**Kick-off: microprocessor-controlled prosthetic knee**

Our customer runs a chain of limb-fitting clinics. It owns the knees, fits them to above-knee amputees and pays for every repair. It wants a knee that adapts its swing to the wearer's walking pace and feels safe to stand on. We plan for 1,000 a year. This is a mid-priced product: cost matters, but comes after the wearer's safety.

**Wearer and loads.** Users weigh up to 125 kg, which puts 1,230 N on the knee. With that weight on it, the knee must hold 60 N m against bending, and it must take 60 N m against its straight stop. It must swing freely once the weight is off. Support in standing must not depend on the battery. Some wearers kneel on it. It must bend at least 125 degrees.

**Fit.**
- Top: the standard socket adapter, four M6 screws on a 36 mm square.
- Bottom: a standard 30 mm pylon tube.
- Top face to the lower end: 330 mm at most.
- Top face to the axis of bending: 40 mm at most, so that both knees line up when sitting.
- Straight, it must pass under trousers: 75 mm wide and 120 mm deep at most.
- Mass: 1.27 kg.

**Surroundings.** It works from -15 to 50 °C, in dust, sweat and splashes. It need not survive immersion.

**Clinic.** The prosthetist must be able to teach it the wearer's paces without a computer. Routine adjustment, including for wear, takes hand tools only and leaves the socket on. It runs from a 3 V battery that the clinic changes without taking the knee off the limb. Worn parts must come out without scrapping the main structure.

Processes and suppliers are open.

# The design

**What holds the wearer up**

Two jobs pull apart here. In stance the knee must hold 60 N m under 1,230 N, battery or no battery. In swing it needs only a few newton metres, but they must change with pace.

One cylinder could do both. On a 30 mm crank, 60 N m is 2.0 kN, or 4.1 MPa on a 25 mm bore. That means oil, whose thickness changes between -15 and 50 °C, and a valve that must be right at every step. Air at 6 bar gives 295 N on the same bore, or 9 N m at best: the right order for swing, useless for stance. So I split the jobs. A mechanical brake, worked by body weight, holds the knee. A small air cylinder shapes the swing, and the processor only sets one of its valves.

I put the single knee axis 35 mm below the top face and 18 mm behind the line from socket to tube. Standing straight, the weight then presses the knee onto its front stop with 1,230 N × 18 mm = 22 N m, before the brake does anything.

**A brake that weight switches on**

The knee spindle runs in two arms, which hinge on a second pin 14.7 mm ahead of it. Weight lowers the spindle and lifts the arms' front tails against a stack of disc springs. A band could wrap a drum from outside, but the drum's outside is taken by the top and by the cylinder's fork. I use an expanding band inside a 42 mm bore in the chassis. A fixed anchor stands between its ends. As the drum comes down, the anchor spreads the band by about 0.29 mm a degree, and flexion drags it tighter.

The lining covers 232 degrees and is 21.6 mm wide, about 1,800 mm². At a friction of 0.38, 60 N m needs a mean pressure of 60,000 / (21 × 0.38 × 1,800) = 4.2 MPa. I estimate 10 MPa at the peak; the bought strip is rated at 15 MPa static. It bears on a hardened stainless liner, since aluminium would wear. The heel end of the band moves on a needle roller, because nothing near a lining may be oiled. The bushes are dry for the same reason.

The arms may rock 6.5 degrees. A freshly set band should need 3.4 at full load, so the rest covers (6.5 - 3.4) × 0.29 / 4.05 rad = 0.22 mm of wear. After that a screw in the toe shoe takes up the band. Its key goes in through a plugged hole in the drum with the knee bent 90 degrees, so the socket stays on.

The springs set the weight at which braking starts, about 370 N by estimate. Their click adjuster has a shoulder that stops it before they go flat: preload 2.4, adjustment 1.6 and travel 3.15 mm, shared by 26 discs, make 0.275 mm each, of 0.35 available. DIN 2093 rates them only to 0.26, so the shoulder must come three clicks sooner.

**Side loads**

A step 50 mm off centre gives 1,230 N × 50 mm = 61.5 N m sideways. Over bushes 30.4 mm apart that is 2.0 kN up on one arm and down on the other. At 14.7 mm it tries to rock the arms in opposite directions with 30 N m each. A spring bar therefore ties their tails, with two M4 × 0.5 screws of class 10.9 at 4 N m, about 5 kN each. The tails seat only 4.8 mm ahead of the screws, so that resists about 24 N m before a seat lifts: the screws must grow, unless the arms prove to carry the rest. The arms are 42CrMo4, 8 mm thick. From such a step alone, the more heavily loaded knee bush sees 615 + 2,020 N on 12 × 8 mm, or 27 MPa.

**Ends of travel**

The straight stop lies 55 mm ahead of the axis: 60 N m gives 1.09 kN, or 3.7 MPa on a 33 × 9 mm polyurethane pad. I estimate 5.4 MPa with full weight on the forefoot. The pad stands 0.5 mm proud, then its pocket's rim takes over. A second pad ends flexion at 140 degrees, but only 19 mm from the axis, so a hard drop into a squat loads it heavily. The bar behind it also ties the arms, so bar and screws must pass ISO 10328's static test at full flexion, or grow.

**The shin as a shell**

The shin must carry bending, house the cylinder and open at the rear so that the leg can fold. A machined aluminium shell of the same walls would weigh about 1.7 times as much. A carbon laminate would be lighter, but means a thousand lay-ups a year. I mould it in PPS-GF40 with walls mostly 4 to 5 mm thick, 1 degree of draft outside and a core drawn upward. It is weakest low down, across a slot in its front wall for the swing's hand adjustment; with a section modulus near 4,700 mm³ there, 60 N m gives 13 MPa, without the notch at the slot's ends. Fatigue there has to be worked out.

Plastic won't take the brake's point loads, so two milled steel ears are bonded to its walls. The anchor passes 60 N m into them over 15 mm, or 2.0 kN a side. Below, a 7075 clamp is bonded into a bored socket and grips the tube with an M5 × 0.5 screw of class 12.9.

The chassis and side plate are milled from 7075, since a thousand a year doesn't pay for forging dies. Spindle, brake pivot, anchor and heel shoe are hardened 420 stainless.

**Swing**

The cylinder's eyes stand 170.4 mm apart with the knee straight. The crank gives 35.9 mm of stroke, which ends at 96 degrees; beyond that the piston comes back a little. That leaves 2.2 mm under the piston, of which a fully loaded brake can take 1.7 as the knee axis sinks. A coil spring helps extension with 43 N.

At 60 degrees a shut flexion valve squeezes the air to about half its volume, some 1.7 bar above outside. With near vacuum over the piston and a lever of 21 mm, that makes only about 2.6 N m. If a heavy, fast walker needs more, the bore must grow or the piston's hollow shrink.

Extension damping is set by hand, through a slot in the shin. Flexion damping is a needle on a small stepper with 2 mm of travel, opening to 2.4 mm². At 6 bar its 4 mm bore would push back with 7.5 N, more than the motor's 7 N peak, so it moves only in stance, with no pressure on it. It holds its place unpowered.

A Hall switch times each step by a magnet on the piston. A button and a lamp do the teaching. Battery, board and motor all ride on the cylinder, so no lead crosses a joint. A full valve move takes 0.3 A for a third of a second; a 0.85 Ah CR2 cell holds about 30,000 of them, standby aside.

**Building and opening it**

Clamp, inserts and ears are bonded first, with a dummy pin keeping the ears in line. Brake, arms and chassis become one unit, which drops into upward-open seats in the ears. The brake pivot then goes in from the left. The finished cylinder follows from the rear, and the kneecap last. For a new band the clinic frees the cylinder's upper bolt, takes out the front, stop and pivot screws, draws the pivot and lifts the knee out; the shin stays whole. The battery cover comes off through the open rear.

**Check against the brief**

- 60 N m held under 1,230 N: to be tested. I estimate 73 N m at the wear limit with a friction of 0.38. Below 0.35 it could slip there, and the joint has no seals, so a contaminated lining is the main risk. The drum must be sealed round the arms and the anchor's stubs, then tested after dust and sweat; the seals may drag in swing. With a freshly set band a 70 kg user gets about 52 N m, and less as it wears. How early a light user's band must be taken up has to be tested at the lightest wearer's weight, which the customer must name.
- 60 N m on the straight stop, and kneeling: to be tested.
- Support with a flat battery: met, the brake is mechanical.
- Free swing with the weight off, and adapting to pace: to be tested.
- Bending: met, 140 degrees against 125.
- Adapter and tube: met, four M6 threads on a 36 mm square and a 30.05 mm bore for the 30 mm tube.
- Height 297 mm (limit 330), axis 35 mm below the top (limit 40): met.
- Width 65.6 mm over the lower pivot pins (limit 75), depth 109 mm from kneecap to fork (limit 120): met.
- Mass: missed. I add up about 1.45 kg, of which 0.64 is the shin with its ears, clamp, anchor and kneecap. A laminated shin is the first thing to revisit, but the moulded shell is only about 117 cm³ × 1.65 g/cm³ = 0.19 kg, and halving that saves 0.1 kg. The other 0.08 kg, and whatever the changes named here add, must come out of the metal parts. If it can't, or a thousand lay-ups cost too much, will the customer take a heavier knee?
- -15 to 50 °C: to be tested.
- Dust and splashes: missed at the brake, because the drum is open. Its seals must follow arms that rock 6.5 degrees while the drum turns, and their shape has to be worked out. Everywhere else: to be tested. The board is coated and its housing sealed.
- Teaching without a computer: to be tested. Button and lamp are there, the firmware is still to be written.
- Hand adjustment with the socket on, 3 V battery: met.
- Worn parts: met for the brake's band, bushes and pins, missed for the bores and seats in the ears and for the tube clamp's thread. The ears are bonded in, so worn seats there would cost the shin. Bores and seats there need replaceable hardened liners; the room for them has to be worked out. The tube clamp is bonded in too, so its aluminium thread must give way to a replaceable steel nut.
- Cost at 1,000 a year: not costed.

Two joints depend on the right screw. The tube clamp's and the spring bar's must never be replaced by softer or stainless ones. Clinics will try one some day, so both joints have a fine thread of 0.5 mm pitch, in which an ordinary M5 or M4 screw, at 0.8 or 0.7 mm, jams at the first turns. The right ones are made to order, and each knee comes with spares. At the top of its preload scatter, the tube clamp's lug also beds in slightly the first time; the grip left must be measured, and the lug thickened if the tube slips.

The model below doesn't have the drum's seals, the ears' liners, the clamp's nut, the stronger bar screws or the adjuster's earlier shoulder yet. It can't go to wearers before these changes are made and the tests above are passed, nor before the mass is either saved or accepted by the customer.

design.py (build123d, millimetres) builds the pieces and their assembly, and ends with product, the parts list, where each made piece names the folder of its shop programs. Its other words: bodies: what moves as one, the first standing still; joins: how the copies of a body hold; joints: a tree, each at 0 in the pose drawn; after: joints that move first; holds_by: the pair that keeps a setting, or hand, or load; flexible: thin and springy; stops: copies that meet at the end of a range; loops: pins that close a linkage; followers: pushed along until they touch; springs: their two ends; cables: drawn only; order: each copy with the way it comes from, and how far; show: about six seconds of the product at work; stands: false if it is held, hung or bolted down; mounted: what a wall, door or bench holds; comes_out: pulls right out; along: threaded on before the wire is fixed; flexes: a piece that bends as the hinge; part_of: the larger machine; carries: the load of its use; yearly: how many are made in a year; spec: the ratings, loads, sizes and flows of such a product; drives: what moves each axis; tolerances: datums, sizes and fits that matter, by piece. Part 1 of 3:

FILE: design.py
"""Single-axis prosthetic knee with a weight-activated band brake and a microprocessor-set air cylinder."""
import functools
import math
from bisect import bisect
from itertools import accumulate

from build123d import *


# ---------------------------------------------------------------- axes (x across, kneecap toward -y, z up from the clamp's mouth)
KNEE_Y, KNEE_Z = 18, 262
PIVOT_Z = 98.5  # lower cylinder pivot, on the tube's axis
FLEXION = 140
CRANK = 30  # upper cylinder pivot behind the knee axis
ROCK_REACH, ROCK_DIP = 15, 11.5  # brake pivot: ahead of the knee axis, and degrees below it
BRAKE_BITE, BRAKE_TRAVEL = 2.3, 6.5  # degrees that the arms rock: to the bite of a freshly set band, and at full load with 0.23 of lining worn off since
HALF = 28  # half the width of chassis and carrier
ROCK = (-ROCK_REACH * math.cos(math.radians(ROCK_DIP)), -ROCK_REACH * math.sin(math.radians(ROCK_DIP)))
AHEAD = 180 + ROCK_DIP
LEAN = math.degrees(math.atan2(KNEE_Y + CRANK, KNEE_Z - PIVOT_Z))
EYES = math.hypot(KNEE_Y + CRANK, KNEE_Z - PIVOT_Z)  # pivot to pivot, knee straight
RUN = 0.04  # taken off a shaft that turns in its bore
PRESS = 0.03  # taken off a bore that a bearing or a dowel is pressed into
LEAD = 0.4  # lead-in chamfers
BOND = 0.05  # glue line
PAD_PLAY, END_PLAY = 0.1, 0.1  # at each thrust face, glue line included: of the chassis on the arms, and of the arms in the ears
CORE = {2: 1.6, 2.5: 2.05, 3: 2.5, 4: 3.3, 5: 4.2, 6: 5}  # tap drills
PITCH = {2: 0.4, 2.5: 0.45, 3: 0.5, 4: 0.7, 5: 0.8, 6: 1}
FINE_PITCH = 0.5  # of the tube clamp's and the spring bar's screws, so that ordinary ones don't fit
CLEAR = {2: 2.2, 2.5: 2.7, 3: 3.4, 4: 4.5, 5: 5.5, 6: 6.6}
SUNK = 2.24  # head of a countersunk screw over its thread

# ---------------------------------------------------------------- carrier: rows of (z, half width, rear, front, fullness)
CARRIER_FOOT, CARRIER_TOP = 46, 267
CARRIER_SKIN = [(46, 26, 26, 26, 2), (60, 26.5, 26.7, 27.1, 2.35), (75, 26.8, 27.5, 28.5, 2.8), (98, 27.2, 28.8, 31, 3.3), (125, 27.5, 30.5, 33.8, 3.6),
                (150, 27.7, 32.3, 36.2, 3.8), (180, 27.9, 32.7, 39, 3.9), (210, 28, 33, 41.2, 3.9), (240, 28, 33.5, 42, 3.9), (270, 28, 34, 42.3, 3.9)]
CARRIER_ROOM = [(72.5, 22.25, 23.9, 24.4, 2.8), (98, 22.48, 25.3, 27.1, 3.25), (125, 22.72, 26.8, 29.9, 3.6), (150, 22.95, 28, 32.3, 3.8),
                (180, 23.22, 28.9, 35, 3.9), (210, 23.49, 29.3, 37.2, 4), (240, 23.76, 29.7, 38, 4.1), (290, 24.21, 30.5, 38.6, 4.1)]
CARRIER_EDGE = [(-8, CARRIER_TOP, 2), (-2.3, 254.9, 6.5), (5.5, 246.8, 7), (6, 222, 100), (12.5, 182, 100), (19.5, 156, 60), (21.3, 83.5, 10), (45, 69.5, 0)]  # the open rear, as (y, z, radius)
CARRIER_BROW = [(-50, 252, 0), (-33, CARRIER_TOP - 0.2, 8)]
FOOT_EDGE = 0.7  # chamfer round the carrier's foot
SOCKET_D, SOCKET_TOP = 44.8, CARRIER_ROOM[0][0]  # bored for the tube clamp's spigot
SOCKET_CORE = [(59, 22, 22, 22, 2.3), (SOCKET_TOP, 22.15, 22.15, 22.15, 2.7)]  # cores out the corners of its upper half, between four lands
LOCK_Z, LOCK_Y, LOCK_SPOT = (53.5, 65), 25.7, 10.5  # two screws at the rear clock the tube clamp and lock it in
WINDOW_HALF, WINDOW_FOOT, WINDOW_R = 21.5, 215, 6  # opening for the kneecap
SLOT_L, SLOT_W, SLOT_Z = 22, 5, 90  # lets a key reach the extension needle
SEAT_X, SEAT_FRONT, SEAT_FOOT, SEAT_R = 24.1, -20.5, 191, 5.2  # milled seats that the ears are bonded to
SPOT_X, SPOT_D = 27.5, 11  # spot faces of the ear screws
BOSS_X, BOSS_D = 26, 24  # spot faces of the pivot inserts
BUTTON_Z, BUTTON_Y, BUTTON_SPOT = 206, -40.3, 13

# ---------------------------------------------------------------- tube clamp
TUBE_D, TUBE_DEPTH = 30.05, 35  # takes the standard 30 mm pylon tube
NECK_D, COLLAR_D, SPIGOT_D, SPIGOT_TOP = 35.6, 52, SOCKET_D - 0.2, SOCKET_TOP - 0.5
LUG_HALF, LUG_Z, LUG_H, CLAMP_Y, SLIT_W, SLIT_TOP = 12, 14.3, 9, 18.6, 2.5, 33  # lug and slit, with the screw close by the tube
LUG_FOOT, LUG_TOP, LUG_BLEND, LUG_ROOT = LUG_Z - LUG_H / 2, LUG_Z + LUG_H / 2, 3, 2.6  # the lug runs into the neck by radii, above and below and at its sides
CLAMP_TIP = [(16, 0), (16.5, 0.5), (NECK_D / 2, LUG_FOOT - LUG_BLEND), (NECK_D / 2 + LUG_BLEND, LUG_FOOT, -LUG_BLEND)]
CLAMP_COLLAR = [(COLLAR_D / 2, LUG_FOOT), (COLLAR_D / 2, LUG_TOP)]
CLAMP_FLARE = [(NECK_D / 2 + LUG_BLEND, LUG_TOP), (NECK_D / 2, LUG_TOP + LUG_BLEND, -LUG_BLEND), (NECK_D / 2, 22.5), (18.3, 23), (20.3, 31, -40), (25.8, 45),
               (25.8, CARRIER_FOOT), (SPIGOT_D / 2, CARRIER_FOOT), (SPIGOT_D / 2, SPIGOT_TOP - 0.6), (SPIGOT_D / 2 - 0.6, SPIGOT_TOP)]
CLAMP_CUP = [(19.5, SPIGOT_TOP), (18, SPIGOT_TOP - 3), (18, 38.5), (13, 37.5)]
CLAMP_BORE = [(13, TUBE_DEPTH), (TUBE_D / 2, TUBE_DEPTH), (TUBE_D / 2, LEAD), (TUBE_D / 2 + LEAD, 0)]

# ---------------------------------------------------------------- chassis and brake, from the knee axis as (y, z)
TOP, CHIN = 35, 6.3
BOLT_SQUARE, BOLT_THREAD, BOLT_DRILL, BOLT_THROUGH = 36, 11, 13.5, 15  # standard four-hole socket adapter: M6 on a 36 square
BOLTS = [(x * BOLT_SQUARE / 2, -KNEE_Y + y * BOLT_SQUARE / 2) for x in (-1, 1) for y in (-1, 1)]
WELL_Y, WELL_W, WELL_L, WELL_DEPTH, WELL_R = -20.5, 22, 23, 12, 3.2
NOSE_Y, NOSE_HALF, SHOULDER_Y = -60, 15, -44.5
NAPE = [(4.8, TOP), (8.6, 21)]
BROW = [(-44.5, TOP), (-57.7, 26.5), (NOSE_Y, 22.5)]
BROW_SLOPE = math.degrees(math.atan2(BROW[0][1] - BROW[1][1], BROW[0][0] - BROW[1][0]))
BROW_GROOVE, BROW_STEP = (21, 1), (28, 10.5)  # wide and deep; it widens to this, so far down the brow
JAW = [(NOSE_Y, 14.5), (-41.5, CHIN)]
MARK_D, MARK_DEPTH, MARK_FOOT = 2.5, 0.5, 13.5  # centre line on the nose
SIDE_POCKET = (-11.7, 27.8, 13, 5, 2)  # y, z, long, high, deep
NOTCH = (-14.5, 12, 4, 5)  # far side: y, long, deep, high
LOBE_R, CHEEK_X = 8.3, 20.5
GUSSET_Y, GUSSET_SLOPE, GUSSET_R = -20, 14, 6.5  # each cheek runs into its eye close over the ear
DRUM_BORE, DRUM_R, DRUM_HALF = 42, 30, 11  # the brake works in this bore
LINER_SEAT, LINER_PLAY, LINER_HOLE = 44, 0.04, 6  # a hard liner is bonded into the drum
CHIN_HALF = 17  # the flat under the nose that meets the front stop
CHIN_POCKET, CHIN_POCKET_AT = (17, 12.5, 22), (5, -42)  # wide, long and deep; it lightens the nose from below, beside the side plate's screws
FORK_R, FORK_GAP, FORK_FLOOR, FORK_ARC, FORK_SAW, CRANK_D = 7.5, 10.2, 23.8, (-33, 5), 40, 6
FORK_HALF, FORK_SPOT, FLANK = 9, 12.4, 40  # spot faces of the trunnion's bolt and nut; slope of the fork's flanks
PLATE_TOP, PLATE_R, PLATE_PLAY = TOP - BOLT_THREAD, 5.2, 0.1
PLATE_PEAK, PLATE_FRONT = -22, (SHOULDER_Y, 18)  # its upper edge falls toward the front, under the bolt hole
PLATE_SCREWS, PLATE_THREAD = [(-23, 13.5), (-34, 13.5)], 14
PLATE_DOWELS, PLATE_DOWEL = [(-18.5, 19), (-40, 11.8)], (5, 16)  # they take the brake's thrust off the screws
DOWEL_OUT, DOWEL_SLIP, DOWEL_ROOM = 5.3, 0.02, 0.9  # how far they reach into the plate, their play there, and the room under their ends
SPINDLE_D, SPINDLE_END_D, SPINDLE_HALF, SPINDLE_THREAD = 12, 10, 25.5, 12
KEY_D, KEY_SEAT, KEY_L, KEY_X, KEY_FLOOR = 2, 1.98, 4, 22.8, 3.9  # dowel in the side plate and its slot in the spindle
PAD_T, PAD_D = 1.2, 2 * LOBE_R  # shin stops
JOURNAL_D, ROCK_HALF, ROCK_THREAD, ROCK_MOUTH = 8, 25, 11, 6.4
ROCK_SHIFT = HALF - ROCK_HALF - (SUNK * 5 - ROCK_MOUTH) / 2  # the pivot is drawn into the right ear's blind seat; its left screw seats in its mouth
LINING_T, LINING_PLAY, LINING_W, BAND_T, BAND_W = 1.5, 0.1, 2 * DRUM_HALF - 0.4, 0.8, 2 * DRUM_HALF + 2.8
BAND_R = DRUM_BORE / 2 - LINING_PLAY - LINING_T - BOND
BAND_HEEL, BAND_TOE = -70, 162  # its two ends, in degrees up from the rear
KEYWAY_W, KEYWAY_ARC = 5.6, 34  # the band's toe is forked, so that a key reaches the take-up screw
PLUG_FACE, PLUG_L, PLUG_THREAD, PLUG_HOLE = -24.2, 5, 6.3, 12  # the key's hole in the drum: it looks down and forward in use, and stands over that screw with the knee bent 90 degrees
ANCHOR_FACE, ANCHOR_HALF, ANCHOR_IN = AHEAD + 82, 5.7, 11  # the way its track lies; the anchor's eye and inner radius
ROLLER_D, ROLLER_L, HEEL_R, ROLLER_BACK = 5, 21.8, 17.5, 0.5  # it rolls between anchor and heel shoe, so far out along the tracks and behind their radius
LIP_R, ANCHOR_LIP, HEEL_LIP = 3, 1.4, 0.7  # a lip on each track sets the roller back when the brake lets go
STUB_R, STUB_AT, STUB_D, STUB_NECK, STUB_ROOT, STUB_DEPTH = 16.1, AHEAD + 57.5, 9, 9.2, 1, 3.6  # the anchor's stubs in the ears
WAY_OUT = 79  # their seats are open this way, in degrees up from the rear: the knee lifts out once its pivot is drawn
SHOE_R, SHOE_TIP, SHOE_RELIEF = BAND_R - BAND_T - BOND, 16.8, (0.5, 3)
HEEL_IN, HEEL_TAIL, HEEL_ROOT = 14.8, 48, 0.5  # inner radius of the heel shoe, its tail in degrees, and the corners of its relief
TAKE_UP_L, TAKE_UP_OUT, TOE_IN, TOE_TAIL = 8, 0.8, 9.7, 50  # M5 screw in the toe shoe, standing on the anchor over the brake pivot
ARM_T, TAIL_T, BEARING_D, BUSH_D, BOSS_R, SHIELD_R, SHIELD_T = 8, 6, 14, 10, 9.5, 20.6, 2.3
ARM_X = CHEEK_X - PAD_T - PAD_PLAY - ARM_T
RIM_R, RIM_W, RIM_DEPTH, STUB_ROOM = BAND_R - BAND_T - 0.05, 3, 1.4, 12.6  # the band's edges lie on a rim of each arm
TAIL_TOP, TAIL_FOOT, TAIL_TIP, TAIL_STEP = 1, -8.5, -47.5, -23.5
TAIL_BOSS, TAIL_BOSS_END, TAIL_BOSS_R = 2, -34.5, 3  # a boss inside each tail takes the bar's screw, as side loads twist this joint at every step
THRUST_D, THRUST_T = 13, 0.5  # washers glued to the arms, against the ears
EAR_X, EAR_FACE = ARM_X + ARM_T + THRUST_T + END_PLAY, SEAT_X - 0.05
WEB_X, WEB_FACE, WEB_FLOOR = 17.6, 21, -11.9  # each ear reaches back to the anchor's stub, and forward to the front stop
BLADE_T, BLADE_FOOT, BLADE_R = 1.8, [(-33.2, -34), (-33.2, -60), (-19, -60)], 5  # and down the carrier's wall, with a blade that is bonded to it
EAR_POCKET = (-31.5, -18.5, 16, 8)  # y, z, long, wide
EAR_SCREWS, EAR_PITCH = [(-29.5, -4), (-20.5, -18.5)], 0.75
SHOULDER_D, SHOULDER_PLAY, SHOULDER_SEAT = 7, 0.06, 1.7  # ear and stop screws carry on their shoulders, which reach so far into the ear
STACK_Y, BAR_FOOT, BAR_TOP, BAR_L, BAR_HOLE, BAR_HOLE_BACK = -42.5, -19, 0.9, 11, 8.3, 0.8  # spring bar
WING_FOOT, WING_W, BAR_HEAD_ROOM = -16, 9.6, 7.6  # its wings lie under the arms' tails
BAR_HALF, BAR_CHEEK = ARM_X + TAIL_T, ARM_X - TAIL_BOSS
BAR_SCREW_X = (BAR_CHEEK + BAR_HALF) / 2
BARREL_D, BARREL_L, BARREL_Z = 8, 18, -4.4  # the adjuster's nut swivels in the bar, so that the stack stays upright
DISCS, DISC_BORE, DISC_D, DISC_T, DISC_CONE = 26, 6.2, 12.5, 0.5, 0.35
PRELOAD, TIGHTEN = 2.4, 1.6  # the stack as set, and the twelve clicks from there to the adjuster's shoulder
CLICK_W, CLICK_T, CLICK_DEPTH, CLICK_PIN, ADJUSTER_D = 13.6, 2.5, 0.8, (2, 10), 6
STOP_PAD, FLEXION_PAD = (33, 9), (20, 6)  # long and wide
BUFFER_T, BUFFER_R, BUFFER_PROUD, BUFFER_PLAY = 3, 2.6, 0.5, 0.05  # each lies in a pocket, whose rim takes over once the pad has given so far
HEAD_FRONT, HEAD_FOOT, HEAD_TOP = -60.5, -1, CHIN - BUFFER_PROUD  # the front stop's head reaches into the kneecap
STOP_FRONT, STOP_T, STOP_HALF, STOP_FOOT, TONGUE_HALF, TONGUE_END = -55.5, 6, WEB_X - 0.15, -45, 7, -62.5
SHELF_HALF, SHELF_T, SHELF_REAR, SHELF_HOLE = 8, 5, -35.5, 6.5
STOP_SCREW, STOP_SCREW_X, STOP_SCREW_SEAT = (-43, -39.5), 26.2, 3
STOP_DOWEL_AT, STOP_DOWEL, STOP_DOWEL_X = (STOP_FRONT + STOP_T / 2, -13), (3, 10), 10.9  # passes a kneeling user's weight to the ears
WING, WING_L, WING_IN = 11, 12, 8.5
STACK_TOP = BAR_FOOT - SHELF_T - CLICK_T
STACK_L = DISCS * (DISC_T + DISC_CONE) - PRELOAD
CLICK_Z = STACK_TOP - STACK_L - CLICK_T
CLICK_PIN_Z = CLICK_Z + CLICK_DEPTH - CLICK_PIN[0] / math.sqrt(2)
STOP_PAD_Y = (HEAD_FRONT + STOP_FRONT + STOP_T) / 2
BUFFER_ALONG = Vector(1, 0).rotate(Axis.Z, FLANK - FLEXION)  # the fork's lower flank at full flexion, and the way it faces
BUFFER_WAY = BUFFER_ALONG.rotate(Axis.Z, -90)
BUFFER_RIM = Vector(CRANK, 0).rotate(Axis.Z, -FLEXION) + BUFFER_WAY * (FORK_R + BUFFER_PROUD) - BUFFER_ALONG * (FLEXION_PAD[1] / 2 + 1)
BUFFER_SEAT = BUFFER_RIM + BUFFER_WAY * (BUFFER_T - BUFFER_PROUD)

# ---------------------------------------------------------------- kneecap: rows of (z, half width, rim, front, fullness)
CAP_RIM = -(KNEE_Y + STOP_FRONT)
KNEECAP = [(216.6, 20.3, CAP_RIM, 44, 3.2), (226, 20.3, CAP_RIM, 45.3, 3.2), (235, 19.8, CAP_RIM, 45.8, 3.2), (243, 19.5, CAP_RIM, 48.3, 3.4), (250, 19.8, CAP_RIM, 51.6, 3.6),
           (258, 20.1, 39.3, 53.5, 3.6), (282.5, 19.3, 42.5, 53.5, 3.2)]
KNEECAP_ENDS = dict(start=(4, "flat"), end=(16, "dome"))
KNEECAP_WALL, CAP_SCREW_X, CAP_SCREW_Z, CAP_BOSS_D, CAP_PILOT, CAP_SINK, CAP_SINK_D = 2, 13.8, 238.5, 6, 2.3, 2, 6
KNEEL_Z, KNEEL_D, KNEEL_T = 253, 14, 1.2  # a hollow post takes a kneeling user's weight to the front stop

# ---------------------------------------------------------------- cylinder, from its lower pivot (z along the rod, y to the rear)
BORE, TIE, TIE_R, BACK, AIR_BAR = 25, 11.3, 4, 19.2, 6
TUBE_WALL, FLUTE_R = 2.2, 3  # the extruded tube is fluted between its screws
DUCT_X, DUCT_Y, DUCT_D = 4, 15.7, 3.2  # two air ducts in the tube's wall
BLOCK_TOP, BLOCK_STEP, BLOCK_FOOT, BLOCK_HALF, BLOCK_FRONT = 8, -8, -24, 8.2, -8
GASKET_T, GASKET_GAP, REGISTER, REGISTER_D = 1, 0.85, 3.3, 24.9
TUBE_FOOT, TUBE_TOP, LID_TOP = BLOCK_TOP + GASKET_GAP, 89, 100
LID_FOOT = TUBE_TOP + GASKET_GAP
TIE_THREAD, TIE_DRILL, CROSSOVER, TIE_SINK = 10.5, 12.5, 3.5, 3.2
LAND_R, DUCT_BALL_ROOM = 6, 4.5  # corner lands that set the gaskets' squeeze; room of the flexion duct's ball
SPRING_SEAT, SPRING_D, SPRING_WIRE, SPRING_COILS, SPRING_FREE = 6, 21.3, 1.7, 12, 113
VALVE_Y, VALVE_D, PORT_D, VALVE_SEAT, GALLERY_Z, VALVE_TRAVEL = 4.5, 4, 2.5, -8, -10.5, 1  # flexion valve
HAND_Z, HAND_SEAT, HAND_THREAD, HAND_PITCH = -16, 10.5, 6.5, 0.5  # extension valve
RISER_Y, RISER_D, BALL_D, BALL_ROOM, BALL_FLOOR, BALL_LIFT = 7.5, 3, 4, 5, SPRING_SEAT - 2.6, 0.25  # non-return valves
BALL_DEPTH, RISER_DEPTH = BLOCK_TOP + REGISTER - BALL_FLOOR + 1, BLOCK_TOP + REGISTER - HAND_Z - 0.9
DUCT_DEPTHS, GALLERY_DEPTH, BUSH_DEPTH = (BLOCK_TOP - HAND_Z + 0.5, BLOCK_TOP - GALLERY_Z + 1), DUCT_Y - BLOCK_FRONT - 0.8, 8.3
MOTOR_D, MOTOR_L, MOTOR_EARS, MOTOR_PILOT = 15, 12, 9.5, (6, 1.5)
PISTON_FOOT, PISTON_L, PISTON_D, MAGNET_T, POCKET_L, RING_Z = 49.4, 30.3, 24.8, 5, 24.3, 27.3
RING_ROOT, RING_W, RING_GROOVE, RING_LEAD = 18, 2.4, 2.55, (0.6, 30)  # standard groove of a pneumatic lip seal; its lead-in at the tube's lower end
ROD_D, ROD_FLATS, FLATS_L, ROD_LOW, ROD_HIGH, WASHER_T = 8, 6, 5, 21, 11, 1.6
STUD_THREAD, STUD_SEAL, WASHER_ROOM = 10, (7.6, 1.4), (13, 1)  # the rod's lower stud, the seat of its seal, the washer's room in the cap
TRUNNION_L, TRUNNION_W, EYE_R, EYE_BUSH, PINCH, TRUNNION_SLIT = 20, 9, 5.7, 8, (7, -15.7), (0.8, -10)
ROD_SOCKET, POST_HOLE = (11.5, 13.2), (4.1, 5)  # depths of thread and drill in the trunnion, and in the tube under the board
ROD_FOOT = PISTON_FOOT + PISTON_L + MAGNET_T + WASHER_T
ROD_L = round(EYES - TRUNNION_L - 1 - ROD_FOOT, 1)
SPRING_FITTED = PISTON_FOOT + POCKET_L - SPRING_SEAT
STROKE = EYES - (math.hypot(KNEE_Y, KNEE_Z - PIVOT_Z) - CRANK)
BLOCK_X = TIE + TIE_R
INSERT_D, INSERT_X, INSERT_FLANGE, INSERT_T, PIVOT_THREAD = 14, BLOCK_X + WASHER_T + 0.15, 23.5, 2.8, 10
BOX_W, BOX_FOOT, BOX_TOP, BOX_R, BOX_WALL, BOX_HIGH = 27, -7, 72, 4.5, 1.5, 17.8  # electronics housing
SEAM_T, SEAM_GAP = 1, 0.7  # foam seal under the cover's rim
BOARD_W, BOARD_L, BOARD_T, BOARD_R, BOARD_Z, POSTS, POST_H = 20.5, 40, 0.8, 2, 48.7, (-8, 16), 6
BOARD_Y = BACK + BOX_WALL + 0.5
CELL_D, CELL_L, CELL_Z, FOAM = 15.6, 27, -3.8, (10, 20, 2)  # CR2, and the pad that holds it down
TEACH, LAMP, SWITCH_H = (-6, 10.5), (-6.5, 16.5), 2.1  # button and lamp on the board
BOOT_HOLE, LENS_D, LENS_L = 6.5, 2, 6  # a rubber boot and a light pipe close the cover over them
ROOF = BOARD_Y + BOARD_T + POST_H + BOX_WALL - BACK
SOCKETS, SOCKET_Y, PLUG_OUT = {"battery": 6, "motor": -5.5}, 1 - BOARD_L / 2, 2  # along the board's lower edge

X, Y, Z = Vector(1, 0, 0), Vector(0, 1, 0), Vector(0, 0, 1)
FROM_FLOOR = (Align.CENTER, Align.CENTER, Align.MIN)


# ================================================================ sketch and feature helpers
def rounded(corners):
    """A face through corners (x, y, radius)."""
    spots = [Vector(c[0], c[1]) for c in corners]
    edges, ends = [], []
    for k, spot in enumerate(spots):
        radius = corners[k][2] if len(corners[k]) > 2 else 0
        back, ahead = (spots[k - 1] - spot).normalized(), (spots[(k + 1) % len(spots)] - spot).normalized()
        half = math.radians(back.get_angle(ahead)) / 2
        reach = radius / math.tan(half)
        ends.append((spot + back * reach, spot + ahead * reach))
        if radius:
            edges.append(Edge.make_three_point_arc(ends[-1][0], spot + (back + ahead).normalized() * (radius / math.sin(half) - radius), ends[-1][1]))
    return flat(edges + [Edge.make_line(ends[k - 1][1], ends[k][0]) for k in range(len(ends))])


def belt(wheels):
    """A face whose edge runs anticlockwise round circles (x, y, radius); a negative radius is a hollow."""
    runs = []
    for (ax, ay, ar), (bx, by, br) in zip(wheels, wheels[1:] + wheels[:1]):
        way = math.atan2(by - ay, bx - ax) - math.asin((br - ar) / math.hypot(bx - ax, by - ay))
        out = Vector(math.sin(way), -math.cos(way))
        runs.append((Vector(ax, ay) + out * ar, Vector(bx, by) + out * br))
    edges = [Edge.make_line(*run) for run in runs]
    arcs = [Edge.make_tangent_arc(runs[k - 1][1], runs[k - 1][1] - runs[k - 1][0], runs[k][0]) for k, wheel in enumerate(wheels) if wheel[2]]
    return flat(edges + arcs)


def flat(edges):
    face = Face(Wire.combine(edges)[0])
    return face if face.normal_at().Z > 0 else -face


def lathe(profile):
    """The half section through points (r, z); a third number is the radius of the arc that ends there, negative if it turns clockwise."""
    edges = []
    for a, b in zip(profile, profile[1:] + profile[:1]):
        p, q = Vector(a[0], a[1]), Vector(b[0], b[1])
        if len(b) > 2:
            bulge = math.copysign(abs(b[2]) - math.sqrt(b[2] ** 2 - (q - p).length ** 2 / 4), b[2])
            edges.append(Edge.make_three_point_arc(p, (p + q) / 2 + (q - p).normalized().cross(Z) * bulge, q))
        elif (q - p).length > 1e-6:
            edges.append(Edge.make_line(p, q))
    return Plane.XZ * flat(edges)


def solid(profile):
    """The half section of a round piece with no bore."""
    return lathe([(0, profile[0][1]), *profile, (0, profile[-1][1])])


def across(face, x0, x1, mode=Mode.ADD):
    """Extrudes a side view (y, z) from x0 to x1."""
    return extrude(Plane.YZ.offset(x0) * face, amount=x1 - x0, dir=X, mode=mode)


def facing(at, way):
    return Plane(origin=at, z_dir=way).location


def drilled(at, way, d, depth, point=True):
    tip = d / 2 / math.tan(math.radians(59)) if point else 0
    add(facing(at, way) * Solid.revolve(lathe([(0, 0), (d / 2, 0), (d / 2, depth), (0, depth + tip)]), 360, Axis.Z), mode=Mode.SUBTRACT)


def tapped(at, way, size, thread, depth):
    drilled(at, way, CORE[size], depth)
    drilled(at, way, size, thread, point=False)


def countersunk(at, way, d):
    add(facing(at, way) * Solid.make_cone(d / 2, 0, d / 2), mode=Mode.SUBTRACT)


def hexagon(flats):
    return rounded([(flats / math.sqrt(3) * math.cos(k * math.pi / 3), flats / math.sqrt(3) * math.sin(k * math.pi / 3)) for k in range(6)])


def key_socket(z, way, flats, depth):
    """A broached hexagon socket, with chip room under it."""
    drilled((0, 0, z), Z * way, flats, depth + 0.3)
    extrude(Plane.XY.offset(z) * hexagon(flats), amount=depth, dir=Z * way, mode=Mode.SUBTRACT)


def polar(r, angle):
    return r * math.cos(math.radians(angle)), r * math.sin(math.radians(angle))


def nearest(sketch, *spots):
    return [sketch.vertices().sort_by_distance((*spot, 0))[0] for spot in spots]


# ================================================================ lofted skins, along z with the front toward -y
UPRIGHT = Plane(origin=(0, 0, 0), x_dir=(0, 0, 1), z_dir=(0, -1, 0))


def section(x, y0, y1, z0, z1, n, mid, slope, side):
    """The outline at x: y0 to y1 wide at mid, z0 to z1 deep. n: 2 an ellipse, 4 nearly square. Both halves lean in from mid by slope."""
    y, half, edges = (y0 + y1) / 2, (y1 - y0) / 2, []
    for high in (z1 - mid, z0 - mid):
        lean = min(slope * abs(high), 0.6 * half)
        turns = [k * math.pi / 400 for k in range(401)]
        rise = [abs(math.sin(t)) ** (2 / n) if 0 < k < 400 else 0 for k, t in enumerate(turns)]
        fine = [Vector(x, y + (half - lean * r) * math.copysign(abs(math.cos(t)) ** (2 / n), math.cos(t)), mid + high * r) for t, r in zip(turns, rise)]
        run = [0, *accumulate((b - a).length for a, b in zip(fine, fine[1:]))]
        spots = [(bisect(run, s := run[-1] * k / 16) - 1, s) for k in range(1, 16)]
        points = [fine[0], *(fine[i] + (fine[i + 1] - fine[i]) * ((s - run[i]) / (run[i + 1] - run[i])) for i, s in spots), fine[-1]]
        ways = [Vector(0, -lean, way * high).normalized() * (run[-1] / 16) for way in (1, -1)]
        edges.append(Edge.make_spline(points, ways, parameters=list(range(17)), scale=False))
    return Wire([edges[0], Edge.make_line((x, y0, mid), (x, y1, mid))] if side else edges)


def closing(row, depth, how):
    """Rows that close an end over depth: a "dome", or "flat" with an edge of that radius."""
    x, y0, y1, z0, z1, n, mid = row
    out = []
    for f in (0.12, 0.2, 0.3, 0.4, 0.5, 0.6, 0.7, 0.8, 0.87, 0.93, 0.97, 0.99, 1):
        size, edge = (f, 0) if how == "dome" else (1, abs(depth) * (1 - f))
        out.append((x + depth * (1 - math.sqrt(1 - f * f)), y0 * size + edge, y1 * size - edge, mid + (z0 - mid) * size + edge, mid + (z1 - mid) * size - edge, n, mid))
    return out


def even(rows, count):
    """Rows at even steps, on curves that pass through the given ones and never overshoot them."""
    steps = [math.hypot(b[0] - a[0], max(abs(v - u) for u, v in zip(a[1:5], b[1:5]))) for a, b in zip(rows, rows[1:])]
    rates = [[(v - u) / h for u, v in zip(a, b)] for a, b, h in zip(rows, rows[1:], steps)]
    slopes = [rates[0], *([2 * p * q / (p + q) if p * q > 0 else 0 for p, q in zip(a, b)] for a, b in zip(rates, rates[1:])), rates[-1]]
    out = []
    for i in range(count):
        s, k = i * sum(steps) / (count - 1), 0
        while k < len(steps) - 1 and s > steps[k]:
            s, k = s - steps[k], k + 1
        t, h = s / steps[k], steps[k]
        out.append([(1 + 2 * t) * (1 - t) ** 2 * a + t * (1 - t) ** 2 * h * p + t * t * (3 - 2 * t) * b + t * t * (t - 1) * h * q
                    for a, b, p, q in zip(rows[k], rows[k + 1], slopes[k], slopes[k + 1])])
    return out


def sleeve(rows, draft):
    laid = even([(z, -half, half, -rear, front, n, 0) for z, half, rear, front, n in rows], 12)
    return Solid.make_loft([UPRIGHT * section(*row, math.tan(math.radians(draft)), 0) for row in laid])


def kneecap_rows(wall=0):
    rows = [(z, wall - half, half - wall, 2 * rim - front + wall, front - wall, n, rim) for z, half, rim, front, n in KNEECAP]
    (low, foot), (high, crown) = KNEECAP_ENDS["start"], KNEECAP_ENDS["end"]
    first, last = (rows[0][0] + wall, *rows[0][1:]), (rows[-1][0] - wall, *rows[-1][1:])
    return even(closing(first, low - wall, foot) + rows[1:-1] + closing(last, wall - high, crown)[::-1], 30)


@functools.cache
def kneecap_body(wall=0):
    """The kneecap's outside, or with a wall the room in it, which runs 1 past the rim."""
    return Solid.make_loft([UPRIGHT * section(*row[:6], row[6] - bool(wall), math.tan(math.radians(3)), 1) for row in kneecap_rows(wall)])


# ================================================================ shin
@functools.cache
def carrier_skin():
    """The carrier's outside, solid, with its open rear and the kneecap's window."""
    with BuildPart() as skin:
        add(sleeve(CARRIER_SKIN, 1))
        across(carrier_side(), -40, 40, Mode.INTERSECT)
        with BuildSketch(Plane.XZ.offset(20)):
            with Locations((0, WINDOW_FOOT + 40)):
                RectangleRounded(2 * WINDOW_HALF - 0.5, 80 - 0.5, WINDOW_R)
        extrude(amount=30, taper=-1, mode=Mode.SUBTRACT)
    return skin.part


def carrier_side():
    return rounded([*CARRIER_BROW, *CARRIER_EDGE, (CARRIER_EDGE[-1][0], 30), (CARRIER_BROW[0][0], 30)])


@functools.cache
def carrier_room():
    return sleeve(CARRIER_ROOM, 0).fuse(sleeve(SOCKET_CORE, 0))


def foot_chamfer():
    r = CARRIER_SKIN[0][1] - FOOT_EDGE
    return lathe([(r, CARRIER_FOOT), (r + 2, CARRIER_FOOT), (r + 2, CARRIER_FOOT + 2)])


def on_shin(spot):
    """A place (y, z) near the knee axis, in the carrier's coordinates."""
    return KNEE_Y + spot[0], KNEE_Z + spot[1]


def tongue_seat():
    return rounded([(side * (TONGUE_HALF + 0.5), z, SEAT_R) for side, z in ((-1, KNEE_Z + TONGUE_END - 1), (1, KNEE_Z + TONGUE_END - 1), (1, WINDOW_FOOT + 15), (-1, WINDOW_FOOT + 15))])


def make_carrier():
    with BuildPart() as carrier:
        add(carrier_skin())
        add(carrier_room(), mode=Mode.SUBTRACT)
        drilled((0, 0, CARRIER_FOOT), Z, SOCKET_D, SOCKET_TOP - CARRIER_FOOT, point=False)  # plasma-treated before the clamp is bonded in
        revolve(foot_chamfer(), Axis.Z, mode=Mode.SUBTRACT)
        for z in LOCK_Z:
            drilled((0, LOCK_Y, z), Y, LOCK_SPOT, 5, point=False)
            drilled((0, LOCK_Y, z), -Y, CLEAR[5], 5)
        with BuildSketch(Plane.XZ.offset(-SEAT_FRONT)):  # seats of the ears, plasma-treated as well
            with Locations((0, SEAT_FOOT + 50)):
                RectangleRounded(2 * SEAT_X, 100, SEAT_R)
        extrude(amount=-40, mode=Mode.SUBTRACT)
        with BuildSketch(Plane.XZ.offset(CAP_RIM)):  # seat of the front stop's tongue
            add(tongue_seat())
        extrude(amount=-8, mode=Mode.SUBTRACT)
        with BuildSketch(Plane.XZ.offset(15)):
            with Locations((0, SLOT_Z)):
                SlotOverall(SLOT_L, SLOT_W)
        extrude(amount=20, mode=Mode.SUBTRACT)
        drilled((0, BUTTON_Y, BUTTON_Z), -Y, BUTTON_SPOT, 5, point=False)
        drilled((0, BUTTON_Y, BUTTON_Z), Y, CLEAR[6], 8)
        for side in (-1, 1):
            drilled((side * BOSS_X, 0, PIVOT_Z), X * side, BOSS_D, 5, point=False)
            drilled((side * BOSS_X, 0, PIVOT_Z), X * -side, INSERT_D, 8)
            drilled((side * 15, *on_shin(STOP_SCREW)), X * side, SHOULDER_D, 15)
            for spot in EAR_SCREWS:
                drilled((side * SPOT_X, *on_shin(spot)), X * side, SPOT_D, 5, point=False)
                drilled((side * SPOT_X, *on_shin(spot)), X * -side, SHOULDER_D, 6)
    return carrier.part


def make_tube_clamp():
    with BuildPart() as clamp:
        revolve(lathe(CLAMP_TIP + CLAMP_COLLAR + CLAMP_FLARE + CLAMP_CUP + CLAMP_BORE), Axis.Z)
        with BuildSketch(Plane.XY.offset(LUG_FOOT - LUG_BLEND)) as waste:  # of the collar only the lug stays
            Circle(COLLAR_D / 2 + 1)
            Rectangle(2 * LUG_HALF, COLLAR_D, align=(Align.CENTER, Align.MIN), mode=Mode.SUBTRACT)
            Circle(NECK_D / 2, mode=Mode.SUBTRACT)
            fillet(nearest(waste, (-LUG_HALF, 14), (LUG_HALF, 14)), LUG_ROOT)
        extrude(amount=LUG_H + 2 * LUG_BLEND, mode=Mode.SUBTRACT)
        with BuildSketch(Plane.XZ.offset(-10)):
            SlotOverall(2 * SLIT_TOP, SLIT_W, rotation=90)
        extrude(amount=-20, mode=Mode.SUBTRACT)
        drilled((-LUG_HALF, CLAMP_Y, LUG_Z), X, CLEAR[5], LUG_HALF, point=False)
        drilled((0, CLAMP_Y, LUG_Z), X, 5, LUG_HALF, point=False)
        for z in LOCK_Z:
            drilled((0, LOCK_Y, z), -Y, 5, 10)
    return clamp.part


@functools.cache
def kneecap_bosses():
    with BuildPart() as bosses:
        with BuildSketch(Plane.XZ.offset(CAP_RIM)):
            with Locations((-CAP_SCREW_X, CAP_SCREW_Z), (CAP_SCREW_X, CAP_SCREW_Z)):
                Circle(CAP_BOSS_D / 2 - 0.3)
        extrude(amount=18, taper=-1)
        add(kneecap_body(KNEECAP_WALL / 2), mode=Mode.INTERSECT)
        for side in (-1, 1):
            drilled((side * CAP_SCREW_X, -CAP_RIM, CAP_SCREW_Z), -Y, CAP_PILOT, 6.1, point=False)
    return bosses.part


@functools.cache
def kneecap_post():
    with BuildPart() as post:
        with Locations(Plane(origin=(0, -CAP_RIM, KNEEL_Z), z_dir=-Y)):
            Cone(KNEEL_D / 2, KNEEL_D / 2 + 0.2, 16, align=FROM_FLOOR)
            Cone(KNEEL_D / 2 - KNEEL_T, KNEEL_D / 2 - KNEEL_T - 0.2, 16, align=FROM_FLOOR, mode=Mode.SUBTRACT)
        add(kneecap_body(KNEECAP_WALL / 2).fuse(Pos(0, -CAP_RIM, KNEEL_Z) * Solid.make_box(20, 8, 20, Plane((-10, -6, -10)))), mode=Mode.INTERSECT)
    return post.part


def make_kneecap():
    with BuildPart() as cap:
        add(kneecap_body())
        add(kneecap_body(KNEECAP_WALL).cut(kneecap_bosses()), mode=Mode.SUBTRACT)
        add(kneecap_post())
    return cap.part


INSERT_OUT = [(INSERT_D / 2 - 0.45, INSERT_X - BOSS_X), (INSERT_D / 2 - 0.05, INSERT_X - BOSS_X + LEAD), (INSERT_D / 2 - 0.05, 0), (INSERT_FLANGE / 2, 0),
              (INSERT_FLANGE / 2, INSERT_T - 1.5), (INSERT_FLANGE / 2 - 1.5, INSERT_T, 1.5)]


def make_pivot_insert():
    with BuildPart() as insert:
        revolve(solid(INSERT_OUT), Axis.Z)
        Hole(PIVOT_THREAD / 2)
    return insert.part


PIVOT_TIP, PIVOT_SCREW, PIVOT_RELIEF = BLOCK_X - 7.6 - BOSS_X - INSERT_T, 11.6, 1.5
PIVOT_OUT = [(3.4, PIVOT_TIP), ((JOURNAL_D - RUN) / 2, PIVOT_TIP + 0.6), ((JOURNAL_D - RUN) / 2, -PIVOT_SCREW), (4.4, -PIVOT_SCREW),
             (PIVOT_THREAD / 2, 0.6 - PIVOT_SCREW), (PIVOT_THREAD / 2, -PIVOT_RELIEF), (4.2, -PIVOT_RELIEF), (4.2, 0), (9.2, 0), (9.2, 1), (4, 4, 14)]


def make_pivot_pin():
    with BuildPart() as pin:
        revolve(solid(PIVOT_OUT), Axis.Z)
        key_socket(4, -1, 5, 3.5)
    return pin.part


def lobe_centre(rock):
    """Where the knee axis lies once the arms have rocked so far."""
    return Vector(ROCK) - Vector(ROCK).rotate(Axis.Z, -rock)


def ear_outline():
    low = lobe_centre(BRAKE_TRAVEL - 1)
    return belt([(*ROCK, 6.2), (-23, 2.6, 2.3), (*EAR_SCREWS[0], 6.5), (*EAR_SCREWS[1], 6.5), (-5.2, -10.5, 1.5), (low.X, low.Y, -LOBE_R - 0.45)])


STUB = polar(STUB_R, STUB_AT)


def web_outline():
    return belt([(*EAR_SCREWS[0], 6.5), (*STOP_DOWEL_AT, 2.8), (STOP_DOWEL_AT[0], STOP_DOWEL_AT[1] - 3, 2.8), (-44.5, -22.5, -4), (*STOP_SCREW, 5.6), (-24, -37, -8), (*STUB, 7.5)])


def arm_room():
    return rounded([(TAIL_STEP - 1, WEB_FLOOR, 3.2), (10, WEB_FLOOR), (10, 20), (TAIL_STEP - 1, 20)])


def web_face():
    with BuildSketch() as web:
        add(web_outline())
        add(arm_room(), mode=Mode.SUBTRACT)
    return web.face()


def ear_blade():
    """With the ear's head: all that lies against the carrier's wall."""
    with BuildSketch() as blade:
        add(ear_outline())
        add(belt([(*EAR_SCREWS[0], 6.5), *((*spot, BLADE_R) for spot in BLADE_FOOT), (EAR_SCREWS[1][0] + 1, EAR_SCREWS[1][1] + 4, BLADE_R)]))
        fillet(nearest(blade, (-14.5, -21.5)), 5.2)
    return blade.face()


def ear_pocket():
    with BuildSketch() as pocket:
        with Locations(EAR_POCKET[:2]):
            SlotOverall(*EAR_POCKET[2:], rotation=90)
    return pocket.face()


def open_seat(spot, width):
    """A round seat that is open along the knee's way out."""
    with BuildSketch() as seat:
        with Locations(Vector(spot) + Vector(polar(10, WAY_OUT))):
            SlotCenterToCenter(20, width, rotation=WAY_OUT)
    return seat.face()


def make_right_ear():
    """Bonded into the carrier with toughened epoxy, so that the wall takes the knee's load over the whole blade; the screws locate it and keep it from peeling."""
    with BuildPart() as ear:
        across(web_face(), WEB_X, EAR_FACE)
        across(ear_outline(), EAR_X, HALF)
        across(Pos(0.3 - KNEE_Y, 0.15 - KNEE_Z) * carrier_side(), EAR_FACE, HALF, Mode.SUBTRACT)  # the carrier's wall lies in this step
        across(web_face() - ear_blade(), WEB_FACE, EAR_FACE, Mode.SUBTRACT)
        across(ear_blade(), EAR_FACE - BLADE_T, EAR_FACE)
        across(ear_pocket(), WEB_X, EAR_FACE - BLADE_T, Mode.SUBTRACT)
        drilled((WEB_X, *ROCK), X, JOURNAL_D, ROCK_HALF - ROCK_SHIFT - WEB_X, point=False)
        countersunk((EAR_X, *ROCK), X, JOURNAL_D + 2 * LEAD)
        drilled((HALF, *ROCK), -X, CLEAR[5], 5)
        countersunk((HALF, *ROCK), -X, SUNK * 5)
        across(open_seat(STUB, STUB_D), WEB_X, WEB_X + STUB_DEPTH, Mode.SUBTRACT)
        across(open_seat(STOP_DOWEL_AT, STOP_DOWEL[0] + 0.1), WEB_X, WEB_FACE, Mode.SUBTRACT)
        drilled((WEB_X, *STOP_SCREW), X, SHOULDER_D, 5)
        for spot in EAR_SCREWS:
            drilled((EAR_FACE, *spot), -X, 6, 8)
            drilled((EAR_FACE, *spot), -X, SHOULDER_D, SHOULDER_SEAT, point=False)
    return ear.part


LEFT_SINK = SUNK * 5 + 0.3


def make_left_ear():
    """The brake pivot goes in through it. Its screw's head lies free here, so that it can't draw the ears onto the arms."""
    with BuildPart() as ear:
        add(mirror(make_right_ear(), Plane.YZ, mode=Mode.PRIVATE))
        drilled((-HALF, *ROCK), X, JOURNAL_D, HALF - EAR_X)
        countersunk((-HALF, *ROCK), X, LEFT_SINK)
    return ear.part


SHANK_R = (SHOULDER_D - SHOULDER_PLAY) / 2
EAR_SCREW_TIP, EAR_SCREW_STEP = WEB_X - SPOT_X, EAR_FACE - SHOULDER_SEAT + 0.3 - SPOT_X
EAR_SCREW_OUT = [(2.5, EAR_SCREW_TIP), (3, EAR_SCREW_TIP + 0.5), (3, EAR_SCREW_STEP - 1.1), (2.45, EAR_SCREW_STEP - 1.1), (2.45, EAR_SCREW_STEP),
                 (3, EAR_SCREW_STEP), (SHANK_R, EAR_SCREW_STEP + 0.3), (SHANK_R, 0), (5.25, 0), (5.25, 0.6), (2.3, 1.5, 9)]


def make_ear_screw():
    with BuildPart() as screw:
        revolve(solid(EAR_SCREW_OUT), Axis.Z)
        key_socket(1.5, -1, 3, 3)
    return screw.part


STOP_SCREW_STEP, STOP_SCREW_TIP = STOP_HALF - STOP_SCREW_SEAT - STOP_SCREW_X, WING_IN - STOP_SCREW_X
STOP_SCREW_OUT = [(2, STOP_SCREW_TIP), (2.5, STOP_SCREW_TIP + 0.5), (2.5, STOP_SCREW_STEP - 1.1), (1.95, STOP_SCREW_STEP - 1.1), (1.95, STOP_SCREW_STEP),
                  (SHANK_R - LEAD, STOP_SCREW_STEP), (SHANK_R, STOP_SCREW_STEP + LEAD), (SHANK_R, -LEAD), (SHANK_R - LEAD, 0)]


def make_stop_screw():
    """Headless: its shoulder goes through carrier and ear, and seats in the front stop."""
    with BuildPart() as screw:
        revolve(solid(STOP_SCREW_OUT), Axis.Z)
        key_socket(0, -1, 3, 2.5)
    return screw.part


def stop_block_face():
    """The front stop seen from the front, as (x, z)."""
    right = [(TONGUE_HALF, TONGUE_END, 5), (TONGUE_HALF, STOP_FOOT, 3.2), (STOP_HALF, STOP_FOOT, 1), (STOP_HALF, HEAD_TOP, 0)]
    return rounded(right + [(-x, z, r) for x, z, r in reversed(right)])


def pad_outline(size, play=0):
    with BuildSketch() as outline:
        RectangleRounded(size[0] + 2 * play, size[1] + 2 * play, BUFFER_R + play)
    return outline.face()


def make_front_stop():
    rear = STOP_FRONT + STOP_T
    with BuildPart() as stop:
        extrude(Plane.XZ.offset(-STOP_FRONT) * stop_block_face(), amount=STOP_T, dir=Y)
        across(rounded([(HEAD_FRONT, HEAD_TOP), (HEAD_FRONT, HEAD_FOOT), (rear, HEAD_FOOT), (rear, HEAD_TOP)]), -STOP_HALF, STOP_HALF)
        extrude(Pos(0, STOP_PAD_Y, CHIN - BUFFER_T) * pad_outline(STOP_PAD, BUFFER_PLAY), amount=BUFFER_T, mode=Mode.SUBTRACT)
        with Locations((0, rear, BAR_FOOT)):  # shelf: the spring bar rests on it, the disc springs bear under it
            Box(2 * SHELF_HALF, SHELF_REAR - rear, SHELF_T, align=(Align.CENTER, Align.MIN, Align.MAX))
        with BuildSketch(Plane.XZ.offset(-rear)):  # wings for the two stop screws
            add(stop_block_face())
            with Locations((0, STOP_FOOT)):
                Rectangle(3 * STOP_HALF, WING, align=(Align.CENTER, Align.MIN), mode=Mode.INTERSECT)
            Rectangle(2 * WING_IN, 200, mode=Mode.SUBTRACT)
        extrude(amount=-WING_L)
        drilled((0, STACK_Y, BAR_FOOT), -Z, SHELF_HOLE, SHELF_T, point=False)
        drilled((0, STOP_FRONT, BUTTON_Z - KNEE_Z), Y, 6, STOP_T, point=False)
        for side in (-1, 1):
            drilled((side * STOP_HALF, *STOP_SCREW), X * -side, 5, STOP_HALF - WING_IN, point=False)
            drilled((side * STOP_HALF, *STOP_SCREW), X * -side, SHOULDER_D, STOP_SCREW_SEAT, point=False)
            drilled((side * STOP_HALF, *STOP_DOWEL_AT), X * -side, STOP_DOWEL[0] - PRESS, STOP_HALF - STOP_DOWEL_X + DOWEL_ROOM)
            countersunk((side * STOP_HALF, *STOP_DOWEL_AT), X * -side, STOP_DOWEL[0] + 0.6)
            drilled((side * CAP_SCREW_X, STOP_FRONT, CAP_SCREW_Z - KNEE_Z), Y, CLEAR[3], STOP_T, point=False)
            drilled((side * CAP_SCREW_X, rear, CAP_SCREW_Z - KNEE_Z), -Y, CAP_SINK_D, CAP_SINK, point=False)
    return stop.part


def make_pad(size):
    """Polyurethane, 50 Shore D. Its drafted sides leave it room to bulge in its pocket."""
    with BuildPart() as pad:
        extrude(pad_outline(size), amount=BUFFER_T, taper=4)
    return pad.part


def make_stop_pad():
    return make_pad(STOP_PAD)


def make_flexion_pad():
    return make_pad(FLEXION_PAD)

# ================================================================ chassis
def cheek_outline():
    foot = CHIN + GUSSET_Y * math.tan(math.radians(GUSSET_SLOPE))
    with BuildSketch() as cheek:
        add(rounded([NAPE[0], *BROW, *JAW, (GUSSET_Y, CHIN), (0, foot), (5, 3), (0.5, 13, 5.2), (*NAPE[1], 6)]))
        Circle(LOBE_R)
        fillet(nearest(cheek, (-LOBE_R, 3)), GUSSET_R)
        fillet(nearest(cheek, (3, 7.7)), 5.2)
    return cheek.face()


def chin_outline():
    return rounded([JAW[0], (NOSE_Y, CHIN), JAW[1]])


def chin_pocket():
    with BuildSketch() as pocket:
        with Locations(CHIN_POCKET_AT):
            RectangleRounded(*CHIN_POCKET[:2], PLATE_R)
    return pocket.face()


def drum_outline():
    root = (CRANK / 2, FORK_R / math.cos(math.radians(FLANK)) + CRANK / 2 * math.tan(math.radians(FLANK)))
    with BuildSketch() as drum:
        add(rounded([NAPE[0], *BROW, (NOSE_Y, CHIN), (0, CHIN), NAPE[1]]))
        Circle(DRUM_R)
        add(belt([(CRANK, 0, FORK_R), (*root, 0), (root[0], -root[1], 0)]))
        fillet(nearest(drum, (-DRUM_R, CHIN), (6.3, DRUM_R), polar(DRUM_R, 23), polar(DRUM_R, -23)), 5.2)
    return drum.face()


def fork_spot():
    with BuildSketch() as spot:
        with Locations((CRANK + 5, 0)):
            SlotCenterToCenter(10, FORK_SPOT)
    return spot.face()


def chassis_plan():
    with BuildSketch() as plan:
        with BuildLine():
            Polyline((0, 50), (HALF, 50), (HALF, SHOULDER_Y))
            TangentArc((HALF, SHOULDER_Y), (NOSE_HALF, NOSE_Y), tangent=(0, -1))
            Line((NOSE_HALF, NOSE_Y), (0, NOSE_Y))
            Line((0, NOSE_Y), (0, 50))
        make_face()
        mirror(about=Plane.YZ)
    return plan.face()


def plate_recess(gap=0):
    front = PLATE_FRONT[0] + gap
    return rounded([(front, -30), (40, -30), (40, PLATE_TOP - gap), (PLATE_PEAK, PLATE_TOP - gap, 2 * PLATE_R), (front, PLATE_FRONT[1] - gap, PLATE_R)])


BROW_PLANE = Plane(origin=(0, *BROW[0]), x_dir=X, z_dir=(0, -math.sin(math.radians(BROW_SLOPE)), math.cos(math.radians(BROW_SLOPE))))


def brow_groove():
    """On the brow's plane: a groove that widens toward the nose."""
    right = [(BROW_GROOVE[0] / 2, 10, 0), (BROW_GROOVE[0] / 2, -BROW_STEP[1], 0), (BROW_STEP[0] / 2, -BROW_STEP[1], 1.7), (BROW_STEP[0] / 2, -25, 0)]
    return rounded(right + [(-x, y, r) for x, y, r in reversed(right)])


def make_chassis():
    with BuildPart() as chassis:
        across(cheek_outline(), -HALF, HALF)
        across(chin_outline(), -CHIN_HALF, CHIN_HALF)
        across(drum_outline(), -DRUM_HALF, DRUM_HALF)
        extrude(Plane.XY.offset(-30) * chassis_plan(), amount=70, dir=Z, mode=Mode.INTERSECT)
        across(plate_recess(), -HALF, -CHEEK_X, Mode.SUBTRACT)
        drilled((-HALF, 0, 0), X, DRUM_BORE, HALF + CHEEK_X, point=False)
        drilled((-HALF, 0, 0), X, LINER_SEAT, HALF + DRUM_HALF, point=False)
        with BuildSketch(Plane.YZ):  # the fork's gap follows the drum
            SlotArc(Edge.make_circle(FORK_FLOOR + FORK_SAW / 2, start_angle=FORK_ARC[0], end_angle=FORK_ARC[1]), FORK_SAW)
        extrude(amount=FORK_GAP / 2, both=True, mode=Mode.SUBTRACT)
        across(fork_spot(), -DRUM_HALF, -FORK_HALF, Mode.SUBTRACT)
        across(fork_spot(), FORK_HALF, DRUM_HALF, Mode.SUBTRACT)
        drilled((-FORK_HALF, CRANK, 0), X, CRANK_D, 2 * FORK_HALF)
        countersunk((-FORK_HALF, CRANK, 0), X, CRANK_D + 2 * LEAD)
        drilled((HALF, 0, 0), -X, SPINDLE_END_D, 10)
        countersunk((HALF, 0, 0), -X, SUNK * 6)
        for spot in PLATE_SCREWS:
            tapped((-CHEEK_X, *spot), X, 4, PLATE_THREAD, PLATE_THREAD + 2.5)
        for spot in PLATE_DOWELS:
            drilled((-CHEEK_X, *spot), X, PLATE_DOWEL[0] - PRESS, PLATE_DOWEL[1] - DOWEL_OUT + DOWEL_ROOM)
            countersunk((-CHEEK_X, *spot), X, PLATE_DOWEL[0] + 2 * LEAD)
        for x, y in BOLTS:
            tapped((x, y, TOP), -Z, 6, *((BOLT_THREAD, BOLT_DRILL) if y else (BOLT_THROUGH, BOLT_THROUGH)))
        with BuildSketch(Plane.XY.offset(TOP)):
            with Locations((0, WELL_Y)):
                RectangleRounded(WELL_W, WELL_L, WELL_R)
        extrude(amount=-WELL_DEPTH, mode=Mode.SUBTRACT)
        extrude(Plane.XY.offset(CHIN) * chin_pocket(), amount=CHIN_POCKET[2], mode=Mode.SUBTRACT)
        drilled((0, PLUG_FACE, ROCK[0]), -Y, CLEAR[5], 5, point=False)
        tapped((0, PLUG_FACE, ROCK[0]), Y, 5, PLUG_THREAD, PLUG_HOLE)
        with BuildSketch(Plane.XY.offset(TOP)):
            with Locations((HALF, NOTCH[0])):
                RectangleRounded(2 * NOTCH[2], NOTCH[1], WELL_R)
        extrude(amount=-NOTCH[3], mode=Mode.SUBTRACT)
        with BuildSketch(Plane.YZ.offset(-HALF)):
            with Locations(SIDE_POCKET[:2]):
                RectangleRounded(*SIDE_POCKET[2:4], 1.7)
        extrude(amount=SIDE_POCKET[4], mode=Mode.SUBTRACT)
        extrude(BROW_PLANE * brow_groove(), amount=-BROW_GROOVE[1], mode=Mode.SUBTRACT)
        drilled((0, NOSE_Y + MARK_DEPTH - MARK_D / 2, MARK_FOOT), Z, MARK_D, 20)
    return chassis.part


LINER_R = (LINER_SEAT - LINER_PLAY) / 2
LINER_OUT = [(LINER_R - 0.3, -DRUM_HALF), (LINER_R, 0.5 - DRUM_HALF), (LINER_R, DRUM_HALF - 0.5), (LINER_R - 0.3, DRUM_HALF)]
LINER_IN = [(DRUM_BORE / 2 + 0.2, DRUM_HALF), (DRUM_BORE / 2, DRUM_HALF - 0.2), (DRUM_BORE / 2, 0.2 - DRUM_HALF), (DRUM_BORE / 2 + 0.2, -DRUM_HALF)]
LINER_AT = 180 - math.degrees(math.asin(2 * ROCK[0] / (LINER_R + DRUM_BORE / 2)))  # where the take-up's key passes it


def make_liner():
    """Bonded with retaining compound, with a pin through the key's hole to clock it."""
    with BuildPart() as liner:
        revolve(lathe(LINER_OUT + LINER_IN), Axis.Z)
        drilled((LINER_R + 1, 0, 0), -X, LINER_HOLE, 4)
    return liner.part


def make_side_plate():
    with BuildPart() as plate:
        across(cheek_outline(), -HALF, -CHEEK_X)
        across(plate_recess(PLATE_PLAY), -HALF, -CHEEK_X, Mode.INTERSECT)
        for spot in PLATE_DOWELS:
            drilled((-CHEEK_X, *spot), -X, PLATE_DOWEL[0] + DOWEL_SLIP, DOWEL_OUT + DOWEL_ROOM, point=False)
            countersunk((-CHEEK_X, *spot), -X, PLATE_DOWEL[0] + 2 * LEAD)
        drilled((-HALF, 0, 0), X, SPINDLE_END_D, 10)
        countersunk((-HALF, 0, 0), X, SUNK * 6)
        for spot in PLATE_SCREWS:
            drilled((-HALF, *spot), X, CLEAR[4], 15)
            countersunk((-HALF, *spot), X, SUNK * 4)
        drilled((-KEY_X, 0, 0), -Z, KEY_SEAT, 10)
    return plate.part


def make_shin_stop():
    with BuildPart() as pad:
        Cylinder(PAD_D / 2, PAD_T, align=FROM_FLOOR)
        Hole(SPINDLE_D / 2 + 0.15)
    return pad.part


def make_thrust_washer():
    with BuildPart() as washer:
        Cylinder(THRUST_D / 2, THRUST_T, align=FROM_FLOOR)
        Hole(JOURNAL_D / 2 + 0.15)
    return washer.part


SPINDLE_END = [((SPINDLE_END_D - 0.02) / 2 - LEAD, SPINDLE_HALF), ((SPINDLE_END_D - 0.02) / 2, SPINDLE_HALF - LEAD), ((SPINDLE_END_D - 0.02) / 2, CHEEK_X),
               (SPINDLE_D / 2 - 0.3, CHEEK_X), ((SPINDLE_D - RUN) / 2, CHEEK_X - 0.8)]
SPINDLE_MOUTH = 8.6


def make_spindle():
    with BuildPart() as spindle:
        revolve(solid([(r, -z) for r, z in SPINDLE_END] + SPINDLE_END[::-1]), Axis.Z)
        for side in (-1, 1):
            tapped((0, 0, side * SPINDLE_HALF), Z * -side, 6, SPINDLE_THREAD, SPINDLE_HALF)
            countersunk((0, 0, side * SPINDLE_HALF), Z * -side, SPINDLE_MOUTH)
        with BuildSketch(Plane.XZ.offset(KEY_FLOOR)):
            with Locations((0, -SPINDLE_HALF)):
                SlotOverall(2 * (SPINDLE_HALF - KEY_X + 1.3), KEY_D + 0.05, rotation=90)
        extrude(amount=3, mode=Mode.SUBTRACT)
    return spindle.part


# ================================================================ brake
def rim_groove():
    with BuildSketch() as groove:
        SlotArc(Edge.make_circle(RIM_R + RIM_W / 2, start_angle=BAND_HEEL - 2, end_angle=BAND_TOE + 2), RIM_W)
    return groove.face()


def stub_room():
    """Open to the rim, and set half way to where the stub goes as the arm rocks."""
    centre = Vector(ROCK) + (Vector(STUB) - Vector(ROCK)).rotate(Axis.Z, BRAKE_TRAVEL / 2)
    with BuildSketch() as room:
        with Locations(centre * 1.5):
            SlotCenterToCenter(centre.length, STUB_ROOM, rotation=math.degrees(math.atan2(centre.Y, centre.X)))
    return room.face()
